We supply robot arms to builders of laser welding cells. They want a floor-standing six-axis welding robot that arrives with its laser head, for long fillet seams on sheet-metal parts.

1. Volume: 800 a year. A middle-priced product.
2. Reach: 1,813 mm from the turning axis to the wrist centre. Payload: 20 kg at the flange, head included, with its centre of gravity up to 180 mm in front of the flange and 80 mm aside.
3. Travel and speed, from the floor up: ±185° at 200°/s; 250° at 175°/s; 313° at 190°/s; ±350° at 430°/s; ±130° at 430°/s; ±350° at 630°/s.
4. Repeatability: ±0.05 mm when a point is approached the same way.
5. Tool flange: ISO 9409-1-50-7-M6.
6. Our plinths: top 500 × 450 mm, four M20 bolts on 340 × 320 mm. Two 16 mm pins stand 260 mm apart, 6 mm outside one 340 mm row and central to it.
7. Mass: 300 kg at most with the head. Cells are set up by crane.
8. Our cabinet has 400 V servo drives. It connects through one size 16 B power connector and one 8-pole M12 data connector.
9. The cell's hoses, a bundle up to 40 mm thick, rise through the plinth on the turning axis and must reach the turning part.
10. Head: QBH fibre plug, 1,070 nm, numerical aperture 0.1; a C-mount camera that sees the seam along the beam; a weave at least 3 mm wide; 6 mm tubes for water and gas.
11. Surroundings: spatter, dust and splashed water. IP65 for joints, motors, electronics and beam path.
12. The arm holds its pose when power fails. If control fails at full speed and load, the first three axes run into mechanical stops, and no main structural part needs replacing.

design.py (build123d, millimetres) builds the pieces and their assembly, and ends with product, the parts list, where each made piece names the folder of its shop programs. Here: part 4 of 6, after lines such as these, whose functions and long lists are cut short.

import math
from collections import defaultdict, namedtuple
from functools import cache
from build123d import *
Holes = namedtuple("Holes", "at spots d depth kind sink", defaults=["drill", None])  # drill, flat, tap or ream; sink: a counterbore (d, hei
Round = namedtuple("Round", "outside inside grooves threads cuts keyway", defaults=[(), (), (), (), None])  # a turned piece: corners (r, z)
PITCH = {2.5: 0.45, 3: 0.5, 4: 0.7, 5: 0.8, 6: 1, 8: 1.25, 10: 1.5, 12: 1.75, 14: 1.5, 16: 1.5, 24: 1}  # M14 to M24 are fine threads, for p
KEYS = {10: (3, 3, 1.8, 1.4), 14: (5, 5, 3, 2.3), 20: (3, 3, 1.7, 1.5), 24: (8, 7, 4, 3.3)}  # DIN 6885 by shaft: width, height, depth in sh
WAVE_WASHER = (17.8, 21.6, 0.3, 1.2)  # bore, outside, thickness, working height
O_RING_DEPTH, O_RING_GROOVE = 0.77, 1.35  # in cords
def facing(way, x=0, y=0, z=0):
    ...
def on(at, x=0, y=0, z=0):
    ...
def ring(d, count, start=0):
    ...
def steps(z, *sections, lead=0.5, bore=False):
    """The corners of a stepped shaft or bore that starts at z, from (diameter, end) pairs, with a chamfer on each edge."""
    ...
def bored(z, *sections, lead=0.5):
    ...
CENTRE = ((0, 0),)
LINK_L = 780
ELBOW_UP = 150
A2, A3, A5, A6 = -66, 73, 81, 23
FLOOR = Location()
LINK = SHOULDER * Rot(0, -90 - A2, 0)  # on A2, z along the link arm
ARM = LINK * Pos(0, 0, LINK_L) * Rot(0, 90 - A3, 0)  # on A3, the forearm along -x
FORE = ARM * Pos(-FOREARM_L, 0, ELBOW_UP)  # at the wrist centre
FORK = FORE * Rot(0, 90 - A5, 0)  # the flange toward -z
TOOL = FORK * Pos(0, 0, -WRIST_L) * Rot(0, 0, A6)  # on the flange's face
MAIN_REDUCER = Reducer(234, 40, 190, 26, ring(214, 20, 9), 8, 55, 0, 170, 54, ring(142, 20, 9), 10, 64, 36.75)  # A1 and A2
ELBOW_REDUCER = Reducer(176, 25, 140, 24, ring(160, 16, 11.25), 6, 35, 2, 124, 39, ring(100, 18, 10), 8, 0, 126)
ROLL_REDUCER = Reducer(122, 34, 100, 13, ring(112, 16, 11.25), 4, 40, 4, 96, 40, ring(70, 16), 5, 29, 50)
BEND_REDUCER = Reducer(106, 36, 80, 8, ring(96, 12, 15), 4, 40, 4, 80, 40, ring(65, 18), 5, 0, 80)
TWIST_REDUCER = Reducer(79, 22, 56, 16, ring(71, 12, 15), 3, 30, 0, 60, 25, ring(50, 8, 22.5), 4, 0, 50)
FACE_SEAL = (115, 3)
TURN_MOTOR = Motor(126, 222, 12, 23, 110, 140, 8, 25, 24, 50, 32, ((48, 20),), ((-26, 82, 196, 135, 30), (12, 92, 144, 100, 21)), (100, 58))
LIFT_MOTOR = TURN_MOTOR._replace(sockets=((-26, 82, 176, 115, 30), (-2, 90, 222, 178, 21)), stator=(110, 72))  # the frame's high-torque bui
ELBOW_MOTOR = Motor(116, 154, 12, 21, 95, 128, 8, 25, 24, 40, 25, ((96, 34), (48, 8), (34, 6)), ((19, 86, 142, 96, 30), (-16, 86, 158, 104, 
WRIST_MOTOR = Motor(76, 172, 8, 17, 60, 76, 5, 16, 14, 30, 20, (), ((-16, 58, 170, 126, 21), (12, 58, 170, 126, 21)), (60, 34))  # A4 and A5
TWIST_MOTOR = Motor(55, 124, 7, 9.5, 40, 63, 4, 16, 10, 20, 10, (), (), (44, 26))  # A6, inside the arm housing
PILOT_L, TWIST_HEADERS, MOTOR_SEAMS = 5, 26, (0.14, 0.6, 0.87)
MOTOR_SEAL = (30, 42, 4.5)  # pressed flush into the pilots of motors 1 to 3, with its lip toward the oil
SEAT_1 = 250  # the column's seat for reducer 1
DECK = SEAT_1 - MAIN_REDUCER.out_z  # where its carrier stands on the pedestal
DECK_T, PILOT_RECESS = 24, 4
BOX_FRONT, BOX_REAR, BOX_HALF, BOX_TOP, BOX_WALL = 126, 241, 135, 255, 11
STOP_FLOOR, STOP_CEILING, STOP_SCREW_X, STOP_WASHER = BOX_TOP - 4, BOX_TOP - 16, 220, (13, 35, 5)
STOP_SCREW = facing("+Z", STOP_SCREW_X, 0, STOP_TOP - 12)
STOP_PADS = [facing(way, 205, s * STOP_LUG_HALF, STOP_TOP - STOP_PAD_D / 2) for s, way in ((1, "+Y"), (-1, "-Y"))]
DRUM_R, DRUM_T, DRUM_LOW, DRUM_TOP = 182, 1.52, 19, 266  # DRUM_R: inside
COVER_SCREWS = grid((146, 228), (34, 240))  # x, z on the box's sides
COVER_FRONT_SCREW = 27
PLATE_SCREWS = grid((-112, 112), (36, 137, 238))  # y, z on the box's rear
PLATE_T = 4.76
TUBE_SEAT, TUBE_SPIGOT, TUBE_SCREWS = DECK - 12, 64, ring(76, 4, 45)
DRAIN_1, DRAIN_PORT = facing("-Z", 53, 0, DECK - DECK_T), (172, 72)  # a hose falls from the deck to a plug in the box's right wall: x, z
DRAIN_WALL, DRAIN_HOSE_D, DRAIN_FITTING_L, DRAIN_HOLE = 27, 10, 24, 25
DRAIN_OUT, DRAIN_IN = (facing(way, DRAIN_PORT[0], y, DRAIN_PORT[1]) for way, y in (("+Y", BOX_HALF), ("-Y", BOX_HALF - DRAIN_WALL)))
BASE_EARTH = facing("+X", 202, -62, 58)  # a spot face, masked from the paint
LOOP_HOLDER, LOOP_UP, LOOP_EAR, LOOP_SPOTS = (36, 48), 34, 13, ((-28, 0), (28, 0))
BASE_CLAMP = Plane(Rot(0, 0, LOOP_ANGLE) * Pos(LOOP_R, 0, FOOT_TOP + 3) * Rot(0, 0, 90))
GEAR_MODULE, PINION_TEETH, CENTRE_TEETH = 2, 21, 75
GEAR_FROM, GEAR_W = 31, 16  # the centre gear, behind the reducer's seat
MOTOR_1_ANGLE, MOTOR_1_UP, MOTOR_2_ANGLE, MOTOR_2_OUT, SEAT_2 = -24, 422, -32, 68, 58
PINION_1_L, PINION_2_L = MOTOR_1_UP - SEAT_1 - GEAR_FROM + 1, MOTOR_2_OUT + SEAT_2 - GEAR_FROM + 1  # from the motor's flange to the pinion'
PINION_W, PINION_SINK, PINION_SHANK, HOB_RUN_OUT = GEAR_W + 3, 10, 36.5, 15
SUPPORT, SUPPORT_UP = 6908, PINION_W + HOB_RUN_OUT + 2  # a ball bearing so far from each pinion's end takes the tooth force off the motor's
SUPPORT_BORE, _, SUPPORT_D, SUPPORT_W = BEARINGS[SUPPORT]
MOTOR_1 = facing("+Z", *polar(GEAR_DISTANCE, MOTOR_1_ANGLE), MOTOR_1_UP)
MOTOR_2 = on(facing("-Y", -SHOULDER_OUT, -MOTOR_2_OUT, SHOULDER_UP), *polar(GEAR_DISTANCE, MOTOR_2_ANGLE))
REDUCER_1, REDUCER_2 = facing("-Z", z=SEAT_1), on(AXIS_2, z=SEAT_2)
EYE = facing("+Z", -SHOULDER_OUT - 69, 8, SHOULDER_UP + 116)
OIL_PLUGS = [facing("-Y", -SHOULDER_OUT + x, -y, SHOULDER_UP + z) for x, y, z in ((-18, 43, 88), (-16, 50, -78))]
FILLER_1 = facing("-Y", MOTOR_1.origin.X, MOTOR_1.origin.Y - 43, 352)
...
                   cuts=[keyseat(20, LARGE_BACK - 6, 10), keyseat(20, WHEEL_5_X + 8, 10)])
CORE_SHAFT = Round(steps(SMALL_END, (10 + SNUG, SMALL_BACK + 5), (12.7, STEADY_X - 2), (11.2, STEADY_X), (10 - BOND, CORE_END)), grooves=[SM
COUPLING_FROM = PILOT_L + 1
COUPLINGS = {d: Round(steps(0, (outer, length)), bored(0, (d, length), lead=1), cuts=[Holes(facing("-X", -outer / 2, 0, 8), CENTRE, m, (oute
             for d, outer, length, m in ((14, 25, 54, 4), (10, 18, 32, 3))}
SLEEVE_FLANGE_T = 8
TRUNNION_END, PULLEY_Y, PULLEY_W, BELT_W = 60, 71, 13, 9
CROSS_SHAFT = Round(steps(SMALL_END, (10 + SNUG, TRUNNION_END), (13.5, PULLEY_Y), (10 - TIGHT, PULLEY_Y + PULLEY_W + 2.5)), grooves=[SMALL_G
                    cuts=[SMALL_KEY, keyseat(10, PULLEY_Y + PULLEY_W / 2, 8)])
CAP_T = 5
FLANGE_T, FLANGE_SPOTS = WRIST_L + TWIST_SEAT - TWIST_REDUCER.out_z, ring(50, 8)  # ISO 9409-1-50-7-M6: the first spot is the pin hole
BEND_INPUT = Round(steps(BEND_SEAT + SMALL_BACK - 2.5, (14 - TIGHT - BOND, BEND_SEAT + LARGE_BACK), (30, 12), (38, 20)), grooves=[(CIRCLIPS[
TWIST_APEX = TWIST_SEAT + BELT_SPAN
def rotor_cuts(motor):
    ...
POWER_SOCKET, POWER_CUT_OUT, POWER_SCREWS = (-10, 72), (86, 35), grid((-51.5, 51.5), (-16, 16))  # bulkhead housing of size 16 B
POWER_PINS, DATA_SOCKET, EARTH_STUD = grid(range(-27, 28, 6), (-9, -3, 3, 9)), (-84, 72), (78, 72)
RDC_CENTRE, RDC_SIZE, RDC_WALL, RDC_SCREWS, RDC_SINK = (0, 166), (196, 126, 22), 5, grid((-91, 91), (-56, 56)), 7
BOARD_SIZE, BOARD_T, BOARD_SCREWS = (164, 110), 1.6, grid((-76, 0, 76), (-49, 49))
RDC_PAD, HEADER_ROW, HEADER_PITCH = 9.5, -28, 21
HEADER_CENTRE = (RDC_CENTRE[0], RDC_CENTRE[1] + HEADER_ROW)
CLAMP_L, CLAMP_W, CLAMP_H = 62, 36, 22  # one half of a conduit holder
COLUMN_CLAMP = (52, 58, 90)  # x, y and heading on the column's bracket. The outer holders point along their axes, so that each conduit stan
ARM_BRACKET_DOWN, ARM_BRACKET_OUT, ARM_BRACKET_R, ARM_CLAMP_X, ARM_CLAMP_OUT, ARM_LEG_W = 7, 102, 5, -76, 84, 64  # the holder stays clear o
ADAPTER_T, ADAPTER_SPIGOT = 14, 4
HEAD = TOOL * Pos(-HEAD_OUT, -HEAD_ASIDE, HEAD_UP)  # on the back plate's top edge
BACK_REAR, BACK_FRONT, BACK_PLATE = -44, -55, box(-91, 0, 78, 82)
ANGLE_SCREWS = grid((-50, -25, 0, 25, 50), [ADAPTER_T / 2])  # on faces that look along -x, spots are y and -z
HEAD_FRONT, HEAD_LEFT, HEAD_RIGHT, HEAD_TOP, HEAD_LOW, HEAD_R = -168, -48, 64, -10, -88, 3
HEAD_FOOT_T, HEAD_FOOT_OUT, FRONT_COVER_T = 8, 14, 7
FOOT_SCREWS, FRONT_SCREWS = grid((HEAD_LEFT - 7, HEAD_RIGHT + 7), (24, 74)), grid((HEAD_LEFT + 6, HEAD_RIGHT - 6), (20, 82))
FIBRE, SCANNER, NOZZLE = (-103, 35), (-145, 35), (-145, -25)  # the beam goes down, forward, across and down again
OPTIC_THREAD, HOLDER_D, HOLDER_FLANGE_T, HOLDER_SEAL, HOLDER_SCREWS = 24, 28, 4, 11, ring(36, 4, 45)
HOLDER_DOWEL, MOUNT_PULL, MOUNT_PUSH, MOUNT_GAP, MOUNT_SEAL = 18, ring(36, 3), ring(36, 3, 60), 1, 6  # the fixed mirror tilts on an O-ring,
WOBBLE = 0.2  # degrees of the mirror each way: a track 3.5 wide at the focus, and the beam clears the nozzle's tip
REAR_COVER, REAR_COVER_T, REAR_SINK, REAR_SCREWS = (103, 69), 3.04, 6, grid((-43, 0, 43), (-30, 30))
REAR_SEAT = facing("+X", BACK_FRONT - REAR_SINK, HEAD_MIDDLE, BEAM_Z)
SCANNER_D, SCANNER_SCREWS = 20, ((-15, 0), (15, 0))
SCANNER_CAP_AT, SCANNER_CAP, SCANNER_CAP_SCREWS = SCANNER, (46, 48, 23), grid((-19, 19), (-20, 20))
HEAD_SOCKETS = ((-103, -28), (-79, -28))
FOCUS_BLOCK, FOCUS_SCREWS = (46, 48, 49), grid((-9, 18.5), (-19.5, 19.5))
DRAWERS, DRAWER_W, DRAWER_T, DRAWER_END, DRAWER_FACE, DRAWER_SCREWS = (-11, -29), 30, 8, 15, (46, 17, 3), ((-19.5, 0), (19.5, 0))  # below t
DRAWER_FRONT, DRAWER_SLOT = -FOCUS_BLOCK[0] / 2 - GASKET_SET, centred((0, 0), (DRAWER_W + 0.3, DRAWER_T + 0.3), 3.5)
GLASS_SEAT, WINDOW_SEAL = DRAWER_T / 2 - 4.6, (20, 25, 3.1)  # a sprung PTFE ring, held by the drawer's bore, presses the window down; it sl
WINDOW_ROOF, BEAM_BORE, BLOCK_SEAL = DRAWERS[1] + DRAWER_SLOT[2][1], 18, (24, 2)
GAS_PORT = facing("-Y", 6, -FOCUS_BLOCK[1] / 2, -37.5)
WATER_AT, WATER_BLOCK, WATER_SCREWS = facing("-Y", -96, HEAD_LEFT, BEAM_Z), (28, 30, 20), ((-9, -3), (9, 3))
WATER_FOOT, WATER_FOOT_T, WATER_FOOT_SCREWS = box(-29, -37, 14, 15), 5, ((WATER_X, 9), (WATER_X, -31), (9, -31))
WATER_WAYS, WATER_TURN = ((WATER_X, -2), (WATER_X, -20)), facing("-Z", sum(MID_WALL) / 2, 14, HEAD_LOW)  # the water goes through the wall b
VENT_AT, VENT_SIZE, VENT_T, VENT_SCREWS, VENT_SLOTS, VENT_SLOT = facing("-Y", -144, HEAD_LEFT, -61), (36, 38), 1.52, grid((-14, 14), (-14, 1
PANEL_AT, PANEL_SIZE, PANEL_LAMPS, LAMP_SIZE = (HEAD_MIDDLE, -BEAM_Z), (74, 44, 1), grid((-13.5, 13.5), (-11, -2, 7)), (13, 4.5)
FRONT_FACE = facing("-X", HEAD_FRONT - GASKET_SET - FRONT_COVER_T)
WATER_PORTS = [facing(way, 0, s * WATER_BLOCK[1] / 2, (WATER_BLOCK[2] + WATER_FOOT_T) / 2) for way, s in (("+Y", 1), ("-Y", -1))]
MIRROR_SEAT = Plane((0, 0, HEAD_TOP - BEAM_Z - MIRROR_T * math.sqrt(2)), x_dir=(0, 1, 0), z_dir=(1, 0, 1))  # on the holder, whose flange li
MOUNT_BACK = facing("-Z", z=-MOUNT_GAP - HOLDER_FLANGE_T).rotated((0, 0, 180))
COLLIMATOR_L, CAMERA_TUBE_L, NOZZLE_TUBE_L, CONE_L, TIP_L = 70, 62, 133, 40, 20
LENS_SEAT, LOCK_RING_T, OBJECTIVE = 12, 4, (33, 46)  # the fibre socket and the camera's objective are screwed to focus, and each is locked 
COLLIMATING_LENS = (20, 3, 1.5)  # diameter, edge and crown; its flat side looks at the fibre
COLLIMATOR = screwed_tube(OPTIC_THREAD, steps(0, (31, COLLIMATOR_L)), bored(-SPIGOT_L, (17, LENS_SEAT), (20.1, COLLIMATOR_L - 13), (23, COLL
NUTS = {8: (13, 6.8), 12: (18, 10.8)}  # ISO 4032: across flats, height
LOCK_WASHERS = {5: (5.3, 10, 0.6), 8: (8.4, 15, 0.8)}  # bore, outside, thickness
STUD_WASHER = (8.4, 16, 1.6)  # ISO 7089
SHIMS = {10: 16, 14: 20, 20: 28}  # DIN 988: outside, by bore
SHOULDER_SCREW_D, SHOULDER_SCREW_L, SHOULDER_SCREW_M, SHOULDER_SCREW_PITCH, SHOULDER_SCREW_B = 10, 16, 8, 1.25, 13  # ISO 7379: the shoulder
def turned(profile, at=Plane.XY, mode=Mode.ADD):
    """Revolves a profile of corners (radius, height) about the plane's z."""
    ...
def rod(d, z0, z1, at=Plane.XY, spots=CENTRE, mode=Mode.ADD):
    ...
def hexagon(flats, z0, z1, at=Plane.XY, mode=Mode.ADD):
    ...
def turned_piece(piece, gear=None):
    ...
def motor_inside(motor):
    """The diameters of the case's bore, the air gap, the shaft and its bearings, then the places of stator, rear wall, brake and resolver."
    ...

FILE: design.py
@cache
def make_socket_nut():
    with BuildPart() as nut:
        hexagon(19, 0, 3)
        rod(16, 0, 3, mode=Mode.SUBTRACT)
    return nut.part


@cache
def make_grommet(hole, bore):
    return turned_piece(Round(steps(-10, (hole + 0.8, 0), (hole + 6, 3), lead=1), bored(-10, (bore, 3), lead=1)))


@cache
def make_drain_fitting():
    with BuildPart() as fitting:
        turned([(0, -10), *steps(-10, (16, 0), (18.5, DRAIN_FITTING_L - 3), (14, DRAIN_FITTING_L)), (0, DRAIN_FITTING_L)])
        hexagon(19, 0, 7)
        turned([(0, -10), *bored(-10, (8, 6), (DRAIN_HOSE_D, DRAIN_FITTING_L), lead=0), (0, DRAIN_FITTING_L)], mode=Mode.SUBTRACT)
    return fitting.part


# ================================================================ Where each copy sits, on which body, and in which order it goes in
# Cap screws are class 10.9 and, like the set screws, go in with medium threadlocker. Flanges of the wrist's grease rooms get liquid sealant.
PLACES, BODIES, JOINS, JOINTS, COUPLES = defaultdict(list), defaultdict(list), [], [], []
FLIP = Rot(180, 0, 0)


def spot(frame, plane, z=0, turn=0):
    return frame * plane.location * Pos(0, 0, z) * Rot(0, 0, turn)


def point(at, *local):
    return [round(v, 4) + 0 for v in (at * Pos(*local or (0, 0, 0))).position]


def way(at, x=0, y=0, z=1):
    return [round(v, 7) + 0 for v in (at * Pos(x, y, z)).position - at.position]


def put(piece, body, *places, **joins):
    """Places copies of a piece on a body, and joins them to other copies. Gives their names."""
    names = [f"{piece}-{len(PLACES[piece]) + k + 1}" for k in range(len(places))]
    PLACES[piece] += places
    BODIES[body] += names
    JOINS.extend([name, other, how] for name in names for how, other in joins.items())
    return names


def last(piece):
    return f"{piece}-{len(PLACES[piece])}"


def step(copies, at, travel):
    """The copies come against the z of at, or along it if the travel is negative."""
    return {"put": copies, "from": way(at, z=math.copysign(1, travel)), "travel": abs(travel)}


def fit(piece, body, at, travel, **joins):
    return step(put(piece, body, at, **joins), at, travel)


def first(piece, body, at):
    return {"put": put(piece, body, at)}


def group(name, at, travel, *inner):
    return [{"group": name, "steps": list(inner)}, step(["@" + name], at, travel)]


def screws(body, at, spots, m, length, kind="Screw", reach=1):
    return step(put(f"{kind} M{m}x{length}", body, *(at * Pos(*s) for s in spots)), at, length + reach)


def earth_screw(body, at, m, length):
    """A screw on a serrated washer, which bites into bare metal and locks it."""
    return [fit(f"Earth lock washer M{m}", body, at, 5), screws(body, at * Pos(0, 0, LOCK_WASHERS[m][2]), CENTRE, m, length)]


def pocket_screws(body, at, spots, m, length):
    """Screws that are laid into a pocket from the side, then driven."""
    out = sum((Vector(s) for s in spots), Vector()).normalized() * 40
    return {"put": screws(body, at, spots, m, length)["put"], "path": [way(at, z=length + 1), way(at, *out)]}


def key(body, at, d, seat, along=-30):
    """A key comes along its shaft, and drops into its seat."""
    (w, h, *_), length = KEYS[d], round(seat.end[1] - seat.start[1] + seat.w)
    return {"put": put(f"Key {w}x{h}x{length}", body, spot(at, seat.at, -seat.depth, 90)), "path": [way(at, seat.depth + 0.3, 0, 0), way(at, z=along)]}


def bearing(size, at, travel, inner, outer):
    """inner, outer: the body of each ring."""
    return step(put(f"Bearing {size} inner ring", inner, at) + put(f"Bearing {size} outer ring", outer, at), at, travel)


def seat_bearings(size, count, housing, shaft=None):
    """Bonds the last bearings of a size in their housing with a retaining compound that a puller undoes. The large ones are pressed onto their shaft; the 10 mm ones sit on j5 seats between a shoulder and a gear."""
    total = len(PLACES[f"Bearing {size} inner ring"])
    JOINS.extend([f"Bearing {size} {ring} ring-{total - k}", seat, how] for k in range(count) for ring, seat, how in (("inner", shaft, "press"), ("outer", housing, "glue")) if seat)


def reducer(name, at, case, output, drive):
    return put(f"{name} case", case, at) + put(f"{name} output", output, at) + put(f"{name} input", *drive)


def case_screws(unit, body, at):
    return screws(body, at * Pos(0, 0, unit.flange_t - unit.sink), unit.case_spots, unit.case_m, unit.screw_l)


def servo(name, motor, body, at, rotor, shaft):
    """The steps that make a motor ready on the bench: the unit, its shaft seal if it runs in oil, and the key in its shaft."""
    copies = [copy for part in ("case", "stator", "brake", "resolver") for copy in put(f"{name} {part}", body, at)]
    copies += put(f"{name} bearing", body, at, at * Pos(0, 0, motor_inside(motor)[5][0])) + put(f"{name} rotor", rotor, shaft)
    seal = [fit("Motor seal", body, at * FLIP * Pos(0, 0, PILOT_L - MOTOR_SEAL[2]), motor.shaft_l + 10, press=f"{name} case-1")] if motor.frame > WRIST_MOTOR.frame else []
    return [{"put": copies}, *seal, key(rotor, shaft, motor.shaft_d, rotor_cuts(motor)[0], -motor.shaft_l)]


def coupling(d, body, at):
    """A keyed sleeve, set-screwed to a motor's shaft; it slides over the shaft that it drives."""
    at, m = at * FLIP * Pos(0, 0, COUPLING_FROM), COUPLINGS[d].cuts[0].d
    return fit(f"Coupling {d}", body, at, 2 * d + 2), fit(f"Set screw M{m}x{m + 1}", body, spot(at, facing("-X", -d / 2 - m - 1, 0, COUPLINGS[d].cuts[0].at.origin.Z)), 8)


def motor_screws(motor, body, at):
    return screws(body, at * Pos(0, 0, motor.flange_t), ring(motor.circle, 4, 45), motor.screw, motor.screw_l)


def warning_plate(name, motor, body, at):
    """On the side away from the motor's sockets, between two seams of its case."""
    return fit("Warning plate", body, spot(at, facing("+Y", y=motor.frame / 2, z=0.37 * motor.length)), 10, glue=f"{name} case-1")


def hinge(name, on, moves, at, low=None, high=None, now=0, **more):
    JOINTS.append({"name": name, "type": "hinge", "on": on, "moves": moves, "at": point(at), "axis": way(at), **({"range": [low - now, high - now]} if high else {}), **more})


def geared(body, on, at, drive, ratio, follower, driver, **more):
    """A shaft on a hinge of its own name, which follows another joint."""
    hinge(body, on, body, at)
    COUPLES.append({"follows": body, "drive": drive, "ratio": ratio, "between": [follower, driver], **more})


def face_seal(body, at, seal=FACE_SEAL):
    d, cord = seal
    return fit(f"O-ring {d}x{cord}", body, at * Pos(0, 0, (0.5 - O_RING_DEPTH) * cord), 10)


def main_reducer(n, at, output, turn):
    """Reducer 1 or 2 on the bench, with its centre gear."""
    gear, behind = f"centre gear {n}", at * Rot(0, 0, turn) * FLIP * Pos(0, 0, GEAR_FROM)
    return [{"put": reducer("Main reducer", at, "column", output, (gear, at * Rot(0, 0, turn)))}, fit("Centre gear", gear, behind, 20), screws(gear, behind * Pos(0, 0, GEAR_W), CENTRE_SCREWS, 6, 25),
            fit("O-ring 185x3", "column", at * Pos(0, 0, -MAIN_REDUCER.pilot_l / 2), -50)]


def main_motor(n, motor, at, shaft, length):
    rotor, seat = f"rotor {n}", shaft * Pos(0, 0, SUPPORT_UP - length)
    geared(rotor, "column", shaft, f"centre gear {n}", -CENTRE_TEETH / PINION_TEETH, f"Pinion {n}-1", f"Centre gear-{n}")
    JOINS.append([f"Bearing {SUPPORT} inner ring-{n}", f"Pinion {n}-1", "press"])
    return [*group(f"motor {n}", at, length + 10, *servo(f"Motor {n}", motor, "column", at, rotor, shaft), fit("O-ring 107x2", "column", at * Pos(0, 0, -2.7), -60),
                   *group(f"pinion {n}", shaft, -50, first(f"Pinion {n}", rotor, shaft), bearing(SUPPORT, seat, length, rotor, "column"), fit(f"Circlip {SUPPORT_BORE}", rotor, seat * Pos(0, 0, SUPPORT_W), length)),
                   screws(rotor, shaft * FLIP * Pos(0, 0, length - PINION_SINK), CENTRE, 8, 5 * round((length - 42) / 5))), motor_screws(motor, "column", at)]


def clamp(name):
    """The two halves of a conduit holder and its screws, with lock nuts under a bracket; the harness is laid between the first step and the others."""
    body, at = CLAMPS[name]
    top = at * Pos(0, 0, 2 * CLAMP_H)
    order = [fit("Conduit holder half", body, at, 70), fit("Conduit holder half", body, top * FLIP, -50), screws(body, top * Pos(0, 0, -7), CONDUIT_SPOTS, 6, 50, reach=9)]
    if body != "link arm":
        return [*order, step(put("Lock nut M6", body, *(at * Pos(*s, -BRACKET_T) * FLIP for s in CONDUIT_SPOTS)), at, -13)]
    return [*({"put": s["put"], "path": [way(LINK, 0, 22, -35 if name == "link foot" else 35), [0, 70, 0]]} for s in order[:2]), order[2]]


def loop_holder(body, at, lift):
    """It and its screws are handed in through the connection box's window, so far off their seat."""
    order = fit("Loop holder", body, at, 70), screws(body, at * Pos(0, 0, LOOP_EAR / 2), LOOP_SPOTS, 6, 16)
    return [{"put": s["put"], "path": [way(at, z=lift), [40, -at.position.Y, 0], [120, 0, 0]]} for s in order]


def saddle(body, at):
    return fit("Saddle", body, at, 10), screws(body, at * Pos(0, 0, 4), CENTRE, 5, 10, "Button screw")


def build_base():
    seat, tube, finger = spot(FLOOR, REDUCER_1), Pos(0, 0, TUBE_SEAT), Pos(FINGER_PIVOT, 0, FINGER_LOW)
    under, right = facing("-Z", STOP_SCREW_X, 0, STOP_CEILING).location, spot(FLOOR, facing("+Y"), BOX_HALF + DRUM_T)
    hinge("A1", "base", "column", Pos(0, 0, SEAT_1), -185, 185)
    hinge("stop finger", "column", "stop finger", finger, -FINGER_SWING, FINGER_SWING)
    geared("centre gear 1", "column", seat * FLIP, "A1", MAIN_REDUCER.ratio, "Main reducer input-1", "Main reducer output-1", unit=True)
    return [
        first("Base", "base", FLOOR), *group("cable tube", tube, 30, first("Cable tube", "base", tube), fit("O-ring 61x2", "base", tube * Pos(0, 0, -5), -10),
                                             *[fit("Cable bush", "base", tube * mouth, 20, press="Cable tube-1") for mouth in (Pos(0, 0, TUBE_TOP), Pos(0, 0, TUBE_LOW) * FLIP)]),
        screws("base", tube * Pos(0, 0, TUBE_FLANGE_T), TUBE_SCREWS, 5, 12), face_seal("base", Pos(0, 0, DECK)),
        fit("Drain fitting", "base", DRAIN_1.location, 20), {"put": put("Drain fitting", "base", spot(FLOOR, DRAIN_IN, 2)), "path": [[0, -50, 0], [100, 0, 0]]},
        *group("stop block", FLOOR, 30, first("Stop block", "base", FLOOR), *[fit("Stop pad", "base", at.location, 12) for at in STOP_PADS]),
        *[step(put(piece, "base", under * Pos(0, 0, z)), facing("+X").location, 45) for piece, z in (("Heavy washer", 0), ("Nut M12", STOP_WASHER[2]))], screws("base", STOP_SCREW.location, CENTRE, 12, 45),
        *group("drum", FLOOR, 290, first("Drum cover", "base", FLOOR), fit("Hoop", "base", FLOOR, 30, weld="Drum cover-1")),
        screws("base", spot(FLOOR, facing("-Y"), BOX_HALF + DRUM_T), COVER_SCREWS, 5, 10, "Button screw"),
        step(put("Earth lock washer M5", "base", *(right * Pos(x, -z) for x, z in COVER_SCREWS)), right, 5),  # they cut through the cover's coat, and bond it to the base
        screws("base", right * Pos(0, 0, LOCK_WASHERS[5][2]), [(x, -z) for x, z in COVER_SCREWS], 5, 10, "Button screw"),
        screws("base", spot(FLOOR, facing("-X", z=COVER_FRONT_SCREW), DRUM_R + DRUM_T), CENTRE, 5, 10, "Button screw"), fit("Oil plug", "base", DRAIN_OUT.location, 20),
        *group("column", FLOOR, 150, first("Column", "column", FLOOR), fit("Shaft seal", "column", Pos(0, 0, TUBE_SEAL_Z) * FLIP, 70, press="Column-1"),
               {"put": put("Stop finger", "stop finger", finger), "from": [-1, 0, 0], "travel": 170}, fit("Finger pin", "stop finger", finger, -60), screws("stop finger", finger * Pos(0, 0, FINGER_COLLAR) * FLIP, CENTRE, 6, 65),
               *group("reducer 1", seat, 70, *main_reducer(1, seat, "base", -MOTOR_1_ANGLE)), case_screws(MAIN_REDUCER, "column", seat)),
        screws("base", spot(FLOOR, facing("-Z", z=DECK - DECK_T)), MAIN_REDUCER.out_spots, 10, 40),
        *main_motor(1, TURN_MOTOR, spot(FLOOR, MOTOR_1), spot(FLOOR, MOTOR_1, turn=MOTOR_1_ANGLE), PINION_1_L)]


def build_shoulder():
    seat = spot(FLOOR, REDUCER_2)
    hinge("A2", "column", "link arm", seat * FLIP, -185, 65, A2)
    geared("centre gear 2", "column", seat * FLIP, "A2", -MAIN_REDUCER.ratio, "Main reducer input-2", "Main reducer output-2", unit=True)
    order = [*group("reducer 2", seat, 70, *main_reducer(2, seat, "link arm", -MOTOR_2_ANGLE)), case_screws(MAIN_REDUCER, "column", seat)]
    PLACES["Main reducer output"][1] = spot(LINK, facing("+Y", y=SEAT_2))
    return order + [
        fit("Bearing carrier", "column", MOTOR_2.location, 70, glue="Column-1"), *main_motor(2, LIFT_MOTOR, spot(FLOOR, MOTOR_2, turn=90), spot(FLOOR, MOTOR_2, turn=MOTOR_2_ANGLE), PINION_2_L),
        warning_plate("Motor 2", LIFT_MOTOR, "column", spot(FLOOR, MOTOR_2, turn=90)),
        *[fit("Oil plug", "column", at.location, 20) for at in (FILLER_1, *OIL_PLUGS)], *[fit("Buffer", "column", at.location, 60) for at in BUFFERS_2],
        fit("Eye bolt", "column", EYE.location, 25), fit("Gauge cartridge", "column", GAUGE_1.location, 30),
        fit("Column bracket", "column", COLUMN_BRACKET.location, 10), screws("column", spot(FLOOR, COLUMN_BRACKET, BRACKET_T), BRACKET_SCREWS, 8, 16),
        *group("link arm", seat, 40, first("Link arm", "link arm", LINK), face_seal("link arm", spot(LINK, facing("-Y", y=HUB_2)))),
        *earth_screw("link arm", spot(LINK, LINK_EARTH), 5, 10), screws("link arm", spot(LINK, facing("+Y", y=HUB_2 + 24)), MAIN_REDUCER.out_spots, 10, 40),
        fit("Gauge cartridge", "link arm", spot(LINK, GAUGE_2), 30),
        *[s for at in SADDLES for s in saddle("link arm", spot(LINK, at))]]


def build_elbow():
    seat, motor = spot(ARM, REDUCER_3), spot(ARM, MOTOR_3, turn=-90)
    hinge("A3", "link arm", "arm", seat * FLIP, -138, 175, A3)
    geared("rotor 3", "arm", seat * FLIP, "A3", -ELBOW_REDUCER.ratio, "Elbow reducer input-1", "Elbow reducer output-1", unit=True)
    order = group("arm", seat, -40, first("Arm housing", "arm", ARM), *saddle(*TIES["arm front"]), *saddle(*TIES["arm rear"]),
                  *group("reducer 3", seat, 50, {"put": reducer("Elbow reducer", seat, "arm", "link arm", ("rotor 3", seat))}, fit("O-ring 135x3", "arm", seat * Pos(0, 0, -ELBOW_REDUCER.pilot_l / 2), -40)),
                  case_screws(ELBOW_REDUCER, "arm", seat), fit("Elbow buffer", "arm", spot(ARM, BUFFER_3), 70), fit("Gauge cartridge", "arm", spot(ARM, GAUGE_3), 30), *[fit("Oil plug", "arm", spot(ARM, at), 20) for at in ELBOW_PLUGS],
                  *group("motor 3", motor, 90, *servo("Motor 3", ELBOW_MOTOR, "arm", motor, "rotor 3", spot(ARM, MOTOR_3)), fit("O-ring 92x2", "arm", motor * Pos(0, 0, -2.7), -50)), motor_screws(ELBOW_MOTOR, "arm", motor), warning_plate("Motor 3", ELBOW_MOTOR, "arm", motor))
    PLACES["Elbow reducer output"][0] = spot(LINK, facing("+Y", y=SEAT_3, z=LINK_L))
    return order + [screws("link arm", spot(LINK, facing("+Y", y=HUB_3 + 20, z=LINK_L)), ELBOW_REDUCER.out_spots, 8, 35)]


def shim(bore, body, at, back):
    return fit(f"Shim {bore}x{SHIMS[bore]}x{SHIM_T}", body, at * Pos(0, 0, back - SHIM_T), -25)


def small_mitre(body, at, shaft, join="press"):
    """Shim, key, gear, shim and circlip on a shaft's end; at: the cones' apex."""
    return [shim(10, body, at, SMALL_BACK), key(body, at, 10, SMALL_KEY), fit("Small mitre gear", body, at, -20, **{join: shaft}), shim(10, body, at, SMALL_TOE), fit("Circlip 10", body, at * Pos(0, 0, SMALL_GROOVE[2] - 1), -10)]


def bearing_pair(at, near, far, spacer, shaft, housing, seat):
    """Two 6900 bearings from the two sides of the copy seat: the near one bonded, then spacer, wave washer and the far one. shaft, housing: their bodies."""
    located = bearing(6900, at * Pos(0, 0, near), -25, shaft, housing)
    seat_bearings(6900, 1, seat)
    return [located, fit(spacer, shaft, at * Pos(0, 0, near + 6), 45), fit("Wave washer", housing, at * Pos(0, 0, far - WAVE_WASHER[3]), 30), bearing(6900, at * Pos(0, 0, far), 30, shaft, housing)]


def trunnion(n, housing, at, body, shaft):
    """A cross shaft with its bearings and bevel gear, built on the bench and screwed in."""
    order = group(f"trunnion {n}", at, 70, first("Trunnion", housing, at), *bearing_pair(at, SMALL_BACK, TRUNNION_END - 6, "Long spacer", body, housing, f"Trunnion-{n}"),
                  fit("Cross shaft", body, shaft, 60), *small_mitre(body, shaft, f"Cross shaft-{n}"))
    return order + [screws(housing, at * Pos(0, 0, TRUNNION_END), TRUNNION_SCREWS, 3, 20)]

def build_hand():
    """The wrist body with the fork on it and the two long shafts standing out of it."""
    along, seat_5, seat_6, cheek = spot(FORE, facing("+X")), spot(FORE, REDUCER_5), spot(FORK, REDUCER_6), spot(FORK, facing("-Y", y=CHEEK_OUT + CHEEK_SINK))
    apex_5, apex_6 = spot(FORE, facing("-Y"), turn=180 / LARGE_TEETH), seat_6 * Pos(0, 0, TWIST_APEX)
    upper, lower = (spot(frame, facing("+Y", z=z), turn=180 / SMALL_TEETH) for frame, z in ((FORE, 0), (FORK, -BELT_SPAN)))
    side, flange = spot(FORK, facing("+Y")), TOOL * FLIP * Pos(0, 0, -FLANGE_T)
    hinge("A5", "forearm", "fork", seat_5, -130, 130, A5)
    hinge("A6", "fork", "tool", seat_6 * FLIP, -350, 350, A6)
    # A4 drags both long shafts round, and with them the spur gears of A5, and A5 drags the belt, which the controller cancels; the couples give each axis alone
    geared("input 5", "forearm", seat_5, "A5", -BEND_REDUCER.ratio, "Bend reducer input-1", "Bend reducer output-1", unit=True)
    geared("drive tube", "forearm", along, "input 5", -1, "Tube mitre gear-1", "Large mitre gear-1")
    geared("input 6", "fork", seat_6 * FLIP, "A6", -TWIST_REDUCER.ratio, "Twist reducer input-1", "Twist reducer output-1", unit=True)
    geared("lower shaft", "fork", lower, "input 6", 1, "Small mitre gear-4", "Small mitre gear-3")
    geared("upper shaft", "forearm", upper, "lower shaft", 1, "Pulley-1", "Pulley-2", belt="Twist belt-1")
    geared("core shaft", "forearm", along, "upper shaft", -1, "Small mitre gear-1", "Small mitre gear-2")
    order = [first("Wrist body", "forearm", FORE), fit("Dowel 4x12", "forearm", along * Pos(0, COLLAR_DOWEL, COLLAR_X - 6), 10, press="Wrist body-1"), fit("Grease plug", "forearm", spot(FORE, WRIST_PLUG), 20), *group(
        "long shafts", along, 160, first("Bearing sleeve", "forearm", along), bearing(6804, along * Pos(0, 0, LARGE_BACK), 80, "drive tube", "forearm"), fit("Circlip 32", "forearm", along * Pos(0, 0, LARGE_BACK + 7), 70),
        fit("Drive tube", "drive tube", along, 90),
        shim(20, "drive tube", along, LARGE_BACK), key("drive tube", along, 20, DRIVE_TUBE.cuts[0]), fit("Tube mitre gear", "drive tube", along, -20, glue="Drive tube-1"),
        bearing(6800, along * Pos(0, 0, SMALL_BACK), -15, "core shaft", "drive tube"),
        *group("core", along, 510, first("Core shaft", "core shaft", along), bearing(STEADY, along * Pos(0, 0, STEADY_X), 115, "core shaft", "drive tube")), *small_mitre("core shaft", along, "Core shaft-1"))]
    seat_bearings(6804, 1, "Bearing sleeve-1", "Drive tube-1")
    seat_bearings(6800, 1, "Tube mitre gear-1")
    JOINS.append([f"Bearing {STEADY} inner ring-1", "Core shaft-1", "glue"])
    order += [
        screws("forearm", along * Pos(0, 0, SLEEVE_SEAT + SLEEVE_FLANGE_T), SLEEVE_SCREWS, 4, 16),
        *group("reducer 5", seat_5, 40, {"put": reducer("Bend reducer", seat_5, "forearm", "fork", ("input 5", apex_5 * Pos(0, 0, -BEND_SEAT)))}, shim(14, "input 5", apex_5, LARGE_BACK), key("input 5", apex_5 * Pos(0, 0, -BEND_SEAT), 14, BEND_INPUT.cuts[0]),
               fit("Large mitre gear", "input 5", apex_5, -30, glue="Bend reducer input-1"), fit("Circlip 14", "input 5", apex_5 * Pos(0, 0, SMALL_BACK - 1), -10)),
        case_screws(BEND_REDUCER, "forearm", seat_5), fit("Fork", "fork", FORK, -120), *trunnion(1, "forearm", spot(FORE, facing("+Y")), "upper shaft", upper),
        bearing(6810, side * Pos(0, 0, FORK_BEARING_Y), 40, "forearm", "fork"), fit("Centring cap", "fork", cheek, 25), screws("fork", cheek * Pos(0, 0, CAP_T - 3.5), CAP_SCREWS, 3, 20), screws("fork", cheek, BEND_REDUCER.out_spots, 5, 20),
        *group("reducer 6", seat_6, 40, {"put": reducer("Twist reducer", seat_6, "fork", "tool", ("input 6", seat_6))}, *small_mitre("input 6", apex_6, "Twist reducer input-1", "glue")),
        case_screws(TWIST_REDUCER, "fork", seat_6), *trunnion(2, "fork", spot(FORK, facing("+Y", z=-BELT_SPAN)), "lower shaft", lower)]
    seat_bearings(6810, 1, "Fork-1", "Trunnion-1")
    PLACES["Bend reducer output"][0], PLACES["Twist reducer output"][0] = spot(FORK, REDUCER_5), flange * Pos(0, 0, -TWIST_REDUCER.out_z)
    idler, clip = spot(FORK, IDLER), Pos(0, 0, PULLEY_Y + PULLEY_W)
    hinge("idler 6", "fork", "idler 6", idler * Pos(0, ROLLER_THROW))
    return order + [
        key("upper shaft", upper, 10, CROSS_SHAFT.cuts[1], 30), fit("Pulley", "upper shaft", upper * Pos(0, 0, PULLEY_Y), 20), fit("Circlip 10", "upper shaft", upper * clip, 10),
        key("lower shaft", lower, 10, CROSS_SHAFT.cuts[1], 30), fit("Twist belt", "fork", side * Pos(0, 0, PULLEY_Y + (PULLEY_W - BELT_W) / 2), 20),
        fit("Pulley", "lower shaft", lower * clip * FLIP, -20), fit("Circlip 10", "lower shaft", lower * clip, 10),
        step(put("Idler stud", "fork", idler) + put("Idler roller", "idler 6", idler * Pos(0, ROLLER_THROW, 1)), idler, 25),
        fit("Gasket", "fork", side * Pos(0, 0, CASE_FACE), 25), step(put("Belt cover", "fork", FORK), side, 25), screws("fork", side * Pos(0, 0, COVER_TOP - 6), BELT_COVER_SCREWS, 5, 25),
        fit("Grease plug", "fork", spot(FORK, FORK_PLUG), 20), fit("Short gauge cartridge", "fork", spot(FORK, GAUGE_5), 20),
        fit("Tool flange", "tool", flange, 10), screws("tool", flange * Pos(0, 0, FLANGE_T - 5), TWIST_REDUCER.out_spots, 4, 12)]


def meshing(turn, teeth, toward, other_teeth):
    """The angle at which a gear meshes with one that stands at turn, from which it lies in the direction toward."""
    return toward + 180 + (180 + (toward - turn) * teeth) / other_teeth


def build_wrist():
    """The in-line wrist, built on the bench and screwed to the arm housing; then motors 4 and 5."""
    along, seat = spot(FORE, facing("+X")), spot(FORE, REDUCER_4)
    shafts, motor_6 = {4: along * Pos(-SHAFT_Y, 0), 5: along * Pos(SHAFT_Y, 0)}, along * Pos(0, 0, LID_REAR)
    hinge("A4", "arm", "forearm", seat * Rot(0, 180, 0), -350, 350)
    geared("wheel 4", "arm", along, "A4", -ROLL_REDUCER.ratio, "Roll reducer input-1", "Roll reducer output-1", unit=True)
    bench = [
        first("Gear housing", "arm", FORE), *[fit("Grease plug", "arm", spot(FORE, at), 20) for at in GEAR_PLUGS], step(reducer("Roll reducer", seat, "arm", "forearm", ("wheel 4", seat)), seat, 30), case_screws(ROLL_REDUCER, "arm", seat),
        fit("Wheel 4", "wheel 4", along * Pos(0, 0, WHEEL_4_X), 90), screws("wheel 4", along * Pos(0, 0, WHEEL_4_X + WHEEL_W), WHEEL_SCREWS, 3, 20),
        *group("forearm", seat, 10, first("Forearm", "forearm", FORE), fit("Tube seal", "forearm", along * Pos(0, 0, TUBE_SEAL_X), 15, press="Forearm-1")),
        screws("forearm", seat * Pos(0, 0, ROLL_REDUCER.out_z + 10), ROLL_REDUCER.out_spots, 5, 20), *group("hand", seat, 400, *build_hand()),
        *[pocket_screws("forearm", along * Pos(0, 0, COLLAR_POCKET_FROM), COLLAR_SCREWS[k::COLLAR_POCKETS], 4, 16) for k in range(COLLAR_POCKETS)],
        key("drive tube", along, 20, DRIVE_TUBE.cuts[1], 60), fit("Wheel 5", "drive tube", along * Pos(0, 0, WHEEL_5_X), 60, press="Drive tube-1"),
        key("core shaft", along, 10, CORE_SHAFT.cuts[1], 40)]
    idler_turn = meshing(0, SHAFT_TEETH, IDLER_ANGLE, IDLER_TEETH.teeth)
    idler, pinion_turn = along * Pos(*IDLER_SPOT, WHEEL_5_X) * Rot(0, 0, idler_turn), Rot(0, 0, meshing(idler_turn, IDLER_TEETH.teeth, -IDLER_ANGLE, SHAFT_TEETH))
    shafts[5] *= pinion_turn
    lid = [first("Gear lid", "arm", along), fit("O-ring 111x2", "arm", along * Pos(0, 0, LID_X - 5), -40), fit("Dowel 4x24", "arm", along * Pos(*WRIST_DOWEL[0], LID_X - 6), 25, press="Gear lid-1"),
           fit("Shim 10x16x1", "arm", idler * Pos(0, 0, WHEEL_W), -5),
           *group("idler gear", idler, -20, first("Idler gear", "idler 5", idler), *[bearing(6900, idler * Pos(0, 0, z), 15, "arm", "idler 5") for z in (2, 8)]), fit("Shoulder screw", "arm", idler * Pos(0, 0, 2 + SHOULDER_SCREW_L) * FLIP, 35)]
    JOINS.extend([f"Bearing 6900 outer ring-{len(PLACES['Bearing 6900 outer ring']) - k}", "Idler gear-1", "glue"] for k in range(2))
    for n, at in shafts.items():
        rotor, shaft = f"rotor {n}", f"Connecting shaft-{n - 3}"
        lid += [*bearing_pair(at, *SHAFT_BEARINGS, "Short spacer", rotor, "arm", "Gear lid-1"), fit("Connecting shaft", rotor, at, 100),
                key(rotor, at, 10, CONNECTING_SHAFT.cuts[0]), key(rotor, at, 14, CONNECTING_SHAFT.cuts[1], 30),
                step(put("Shaft pinion", rotor, at * (Pos(0, 0, WHEEL_4_X - 1) if n == 4 else Pos(0, 0, LID_FRONT) * FLIP), press=shaft), at, -45), fit("Circlip 10", rotor, at * Pos(0, 0, WHEEL_4_X - 2), -10)]
    geared("rotor 4", "arm", shafts[4], "wheel 4", -WHEEL_TEETH / SHAFT_TEETH, "Shaft pinion-1", "Wheel 4-1")
    geared("idler 5", "arm", idler, "drive tube", -SHAFT_TEETH / IDLER_TEETH.teeth, "Idler gear-1", "Wheel 5-1")
    geared("rotor 5", "arm", shafts[5], "idler 5", -IDLER_TEETH.teeth / SHAFT_TEETH, "Shaft pinion-2", "Idler gear-1")
    bench += [*group("lid", along, 90, *lid), screws("arm", along * Pos(0, 0, WRIST_REAR - 4.5), LID_SCREWS, 4, 16), bearing(6804, along * Pos(0, 0, LID_FRONT), 50, "drive tube", "arm"),
              *group("motor 6", along, 50, *servo("Motor 6", TWIST_MOTOR, "arm", motor_6, "core shaft", motor_6), *coupling(10, "core shaft", motor_6)),
              motor_screws(TWIST_MOTOR, "arm", motor_6)]
    JOINS.append([last("Bearing 6804 inner ring"), "Drive tube-1", "press"])  # its outer ring floats in the lid
    order = [*group("wrist", seat, 380, *bench), *[pocket_screws("arm", spot(ARM, facing("+X", ARM_POCKET_FROM, 0, ELBOW_UP)), WRIST_SCREWS[k:k + 4], 5, 30) for k in range(0, len(WRIST_SCREWS), 4)]]
    for n, plane in ((4, MOTOR_4), (5, MOTOR_5)):
        at = spot(ARM, plane)
        shaft = at if n == 4 else at * pinion_turn
        order += [*group(f"motor {n}", at, 70, *servo("Wrist motor", WRIST_MOTOR, "arm", at, f"rotor {n}", shaft), *coupling(14, f"rotor {n}", shaft)),
                  motor_screws(WRIST_MOTOR, "arm", at)]
    return order


def build_head():
    top, front, below = HEAD * Pos(0, 0, HEAD_TOP), spot(HEAD, FRONT_FACE), HEAD * Pos(*NOZZLE, HEAD_LOW)
    scanner, cap, fibre, panel = top * Pos(*SCANNER), top * Pos(*SCANNER_CAP_AT, GASKET_SET), top * Pos(*FIBRE), front * Pos(*PANEL_AT, -PANEL_SIZE[2])
    camera, nozzle, water, vent = top * Pos(*NOZZLE, HOLDER_FLANGE_T), below * FLIP * Pos(0, 0, FOCUS_BLOCK[2]), spot(HEAD, WATER_AT, GASKET_SET), spot(HEAD, VENT_AT)
    hinge("wobble", "tool", "scanner mirror", scanner, -WOBBLE, WOBBLE)
    rear, mount, holder = spot(HEAD, REAR_SEAT), HEAD * Pos(*FIBRE, HEAD_LOW) * Rot(0, 0, 180), top * Pos(*NOZZLE) * Rot(0, 0, 90) * FLIP
    d, edge, crown = COLLIMATING_LENS
    lens = fibre * Pos(0, 0, LENS_SEAT + edge + crown * (1 - (2 * COLLIMATOR.inside[0][0] / d) ** 2)) * FLIP
    head = [
        first("Head body", "tool", HEAD), fit("Set screw M8x8", "tool", spot(HEAD, WATER_TURN), 12), fit("Dowel 2x8", "tool", holder * Pos(HOLDER_DOWEL, 0, -4), -8, press="Head body-1"),  # the plug goes in with thread sealant
        *group("fixed mirror", mount, -60, first("Mirror mount", "tool", mount), fit("O-ring 25x2", "tool", mount * Pos(0, 0, MOUNT_SEAL), 55), fit("Fixed mirror", "tool", spot(mount, MIRROR_SEAT), 10, glue="Mirror mount-1")),
        screws("tool", spot(mount, MOUNT_BACK), MOUNT_PULL, 3, 10), screws("tool", spot(mount, MOUNT_BACK), MOUNT_PUSH, 3, 5, "Set screw"),
        *group("dichroic mirror", holder, -60, first("Mirror holder", "tool", holder), fit("O-ring 25x2", "tool", holder * Pos(0, 0, HOLDER_SEAL), 50), fit("Dichroic mirror", "tool", spot(holder, MIRROR_SEAT), 10, glue="Mirror holder-1")),
        screws("tool", holder * FLIP * Pos(0, 0, HOLDER_FLANGE_T), HOLDER_SCREWS, 3, 10),
        step(put("Scanner case", "tool", scanner) + put("Scanner rotor", "scanner mirror", scanner * Rot(0, 0, -45)), scanner, 55), screws("tool", scanner * Pos(0, 0, 3), SCANNER_SCREWS, 3, 8),
        step(put("Round socket", "tool", *(top * Pos(*s) for s in HEAD_SOCKETS)), top, 12), fit("Cap gasket", "tool", cap * Pos(0, 0, -GASKET_SET), 25), fit("Scanner cap", "tool", cap, 12), screws("tool", cap * Pos(0, 0, SCANNER_CAP[2] - 3.5), SCANNER_CAP_SCREWS, 3, 25),
        fit("Rear gasket", "tool", rear, 10), fit("Rear cover", "tool", rear * Pos(0, 0, GASKET_SET), 10), screws("tool", rear * Pos(0, 0, GASKET_SET + REAR_COVER_T), REAR_SCREWS, 3, 10, "Button screw"),
        fit("Front gasket", "tool", spot(HEAD, facing("-X", HEAD_FRONT)), 10), *group("front cover", front, 10, first("Front cover", "tool", HEAD), step(put("Panel", "tool", panel, glue="Front cover-1") + put("Panel lamp", "tool", *(panel * Pos(*s) for s in PANEL_LAMPS), glue="Panel-1"), panel, 5)),  # the lamps come laminated into the panel
        screws("tool", front * Pos(0, 0, -4), FRONT_SCREWS, 4, 10),
        fit("Vent plate", "tool", vent, 5), screws("tool", vent * Pos(0, 0, VENT_T), VENT_SCREWS, 3, 6, "Button screw"),
        fit("Collimator", "tool", fibre, 10), fit("Collimating lens", "tool", lens, -COLLIMATOR_L, glue="Collimator-1"),
        *group("fibre socket", fibre, 12, first("Fibre socket", "tool", fibre * Pos(0, 0, COLLIMATOR_L + LOCK_RING_T)), fit("Socket lock ring", "tool", fibre * Pos(0, 0, COLLIMATOR_L), -15)),
        fit("Camera tube", "tool", camera, 10), step(put("Objective", "tool", camera * Pos(0, 0, OBJECTIVE[0])) + put("Objective glass", "tool", camera * Pos(0, 0, OBJECTIVE[0] + 3)), camera, 40),
        fit("Objective lock ring", "tool", camera * Pos(0, 0, OBJECTIVE[1]), 30), fit("Camera", "tool", camera * Pos(0, 0, CAMERA_TUBE_L), 10),
        *group("focus block", below, -10, first("Focus block", "tool", below), face_seal("tool", below, BLOCK_SEAL)), screws("tool", below * FLIP * Pos(0, 0, FOCUS_BLOCK[2] - 25), FOCUS_SCREWS, 3, 30), fit("Elbow fitting", "tool", spot(below, GAS_PORT), 10)]
    for z, glass in zip(DRAWERS, ("Focusing lens", "Protective window")):
        face = spot(below, facing("-X", z=z), DRAWER_FACE[2] - DRAWER_FRONT)
        seat, drawer = below * Pos(0, 0, z + GLASS_SEAT), [first("Drawer", "tool", below * Pos(0, 0, z)), fit("Drawer gasket", "tool", spot(below, facing("-X", z=z), FOCUS_BLOCK[0] / 2), -45)]
        if glass == "Focusing lens":
            drawer += [fit(glass, "tool", seat, 10, glue=last("Drawer"))]
        else:
            drawer += [fit(glass, "tool", seat, 10), fit("Window seal", "tool", seat * Pos(0, 0, 2), 10)]
        head += [*group(glass.lower(), face, 45, *drawer), screws("tool", face, DRAWER_SCREWS, 2.5, 8)]
    head += [fit("Nozzle tube", "tool", nozzle, 10), fit("Nozzle cone", "tool", nozzle * Pos(0, 0, NOZZLE_TUBE_L), 10), fit("Nozzle tip", "tool", nozzle * Pos(0, 0, NOZZLE_TUBE_L + CONE_L), 10)]
    return [fit("Dowel", "tool", TOOL * Pos(*FLANGE_SPOTS[0], -8), -12, press="Tool flange-1"), fit("Adapter plate", "tool", TOOL, -15), screws("tool", TOOL * FLIP * Pos(0, 0, ADAPTER_T - 7), FLANGE_SPOTS[1:], 6, 16),
            step(put("Back plate", "tool", HEAD), front, 10), screws("tool", spot(HEAD, facing("-X", BACK_FRONT + 6.5)), ANGLE_SCREWS, 6, 16),
            *group("head", front, 20, *head), *[pocket_screws("tool", spot(HEAD, facing("-X", BACK_FRONT - HEAD_FOOT_T)), FOOT_SCREWS[k::2], 6, 16) for k in range(2)],
            fit("Water gasket", "tool", spot(HEAD, WATER_AT), 20), *group("water block", water, 20, first("Water block", "tool", water), *[fit("Straight fitting", "tool", spot(water, port), 30) for port in WATER_PORTS]),
            screws("tool", water * Pos(0, 0, WATER_BLOCK[2] - 5), WATER_SCREWS, 3, 20), screws("tool", water * Pos(0, 0, WATER_FOOT_T), WATER_FOOT_SCREWS, 3, 10)]


PLATE = spot(FLOOR, facing("+X", BOX_REAR))
RESOLVER_BOX = PLATE * Pos(*RDC_CENTRE, PLATE_T + GASKET_SET)
BOARD = RESOLVER_BOX * Pos(0, 0, RDC_PAD) * Rot(0, 180, 0)
LOOP_ENDS = {"base": ("base", BASE_CLAMP.location), "disc": ("column", DISC_CLAMP.location)}
CLAMPS = {"shoulder": ("column", spot(FLOOR, on(COLUMN_BRACKET, *COLUMN_CLAMP[:2]), BRACKET_T, COLUMN_CLAMP[2])),
          **{name: ("link arm", spot(LINK, at, turn=-90)) for name, at in zip(("link foot", "link head"), LINK_CLAMPS)},
          "elbow": ("arm", spot(spot(ARM, SIDE_PADS[0]), facing("+Y", ARM_CLAMP_X, ARM_BRACKET_DOWN + BRACKET_T, ARM_CLAMP_OUT), turn=90))}
TIES = {"column": ("column", spot(FLOOR, COLUMN_SADDLE, turn=90)), "arm front": ("arm", spot(ARM, ARM_SADDLES[0])), "arm rear": ("arm", spot(ARM, ARM_SADDLES[1]))}


def build_elbow_clamp():
    return [fit("Arm bracket", "arm", spot(ARM, SIDE_PADS[0]), 20), screws("arm", spot(ARM, SIDE_PADS[0], BRACKET_T), BRACKET_SCREWS, 8, 16), *clamp("elbow")]


def build_wiring():
    clamps, face = [clamp(name) for name in CLAMPS if name != "elbow"], PLATE * Pos(0, 0, PLATE_T)
    stud, nut, washer = face * Pos(*EARTH_STUD), NUTS[8][1], STUD_WASHER[2]
    return [*saddle(*TIES["column"]), fit("Grommet", "arm", spot(ARM, LEAD_HOLE), 20, press="Arm housing-1"), fit("Disc grommet", "column", DISC_HOLE.location, 20, press="Column-1"),
            *loop_holder(*LOOP_ENDS["base"], 75), *loop_holder(*LOOP_ENDS["disc"], 130), *[c[0] for c in clamps], *[s for c in clamps for s in c[1:]], *earth_screw("base", BASE_EARTH.location, 5, 10),
            *group("connector plate", PLATE, 40, first("Connector plate", "base", PLATE), fit("Power socket", "base", face * Pos(*POWER_SOCKET), 15), screws("base", face * Pos(*POWER_SOCKET, 4), POWER_SCREWS, 4, 10),
                   fit("Round socket", "base", face * Pos(*DATA_SOCKET), 15), fit("Socket nut", "base", PLATE * Pos(*DATA_SOCKET, -3), -10),
                   *earth_screw("base", PLATE * Pos(*EARTH_STUD) * FLIP, 8, 25), fit("Nut M8", "base", stud, 25),  # this nut stays tight; the cell's bonding lead goes between the washers, under the second
                   *[fit("Washer M8", "base", stud * Pos(0, 0, nut + k * washer), 20) for k in range(2)], fit("Nut M8", "base", stud * Pos(0, 0, nut + 2 * washer), 20),
                   fit("Header seal", "base", face * Pos(*HEADER_CENTRE, -2), 10, glue="Connector plate-1"), fit("Box gasket", "base", face * Pos(*RDC_CENTRE), 20),
                   *group("resolver box", PLATE, 20, first("Resolver box", "base", RESOLVER_BOX), fit("Resolver board", "base", BOARD, 30), screws("base", BOARD * Pos(0, 0, BOARD_T), BOARD_SCREWS, 3, 6, "Button screw")),
                   screws("base", RESOLVER_BOX * Pos(0, 0, RDC_SIZE[2] - RDC_SINK), RDC_SCREWS, 4, 20)),
            screws("base", face, PLATE_SCREWS, 5, 12)]


ORDER = build_base() + build_shoulder() + build_elbow() + build_wiring() + build_wrist() + build_elbow_clamp() + build_head()


# ================================================================ What each piece is
WHITE, BLACK, GREY, BRIGHT, DARK = "#d8d9db paint", "#141517 paint", "#b4b6b7 anodised", "ground steel", "blackened steel"
IRON, CAST_ALUMINIUM, ALUMINIUM, COPPER, RUBBER, FOAM, ACETAL = "ductile iron", "aluminium A356", "aluminium 6061-T6", "copper", "rubber NBR", "foam", "acetal (POM)"
STEEL, GEAR_STEEL, SHEET_STEEL, MILD_STEEL, SHEET_ALUMINIUM = "alloy steel 42CrMo4", "case-hardening steel 16MnCr5", "steel DC01", "mild steel S235", "aluminium 5052-H32"
PIECES = {}


def made(material, finish, *names):
    PIECES.update({name: {"folder": name.lower().replace(" ", "_"), "material": material, "finish": finish} for name in names})


def bought(name, what, material, finish, grams, *threads, **more):
    PIECES[name] = {"bought": what, "material": material, "finish": finish, "grams": grams, **({"threads": list(threads)} if threads else {}), **more}


def thread(male, d, pitch, start, end, at=FLOOR):
    return {"male": male, "d": d, "pitch": pitch, "from": point(at, 0, 0, start), "to": point(at, 0, 0, end)}


def taps(cuts):
    return [thread(False, cut.d, PITCH[cut.d], 0, -cut.depth, on(cut.at, *s).location) for cut in cuts if isinstance(cut, Holes) and cut.kind == "tap" for s in cut.spots]
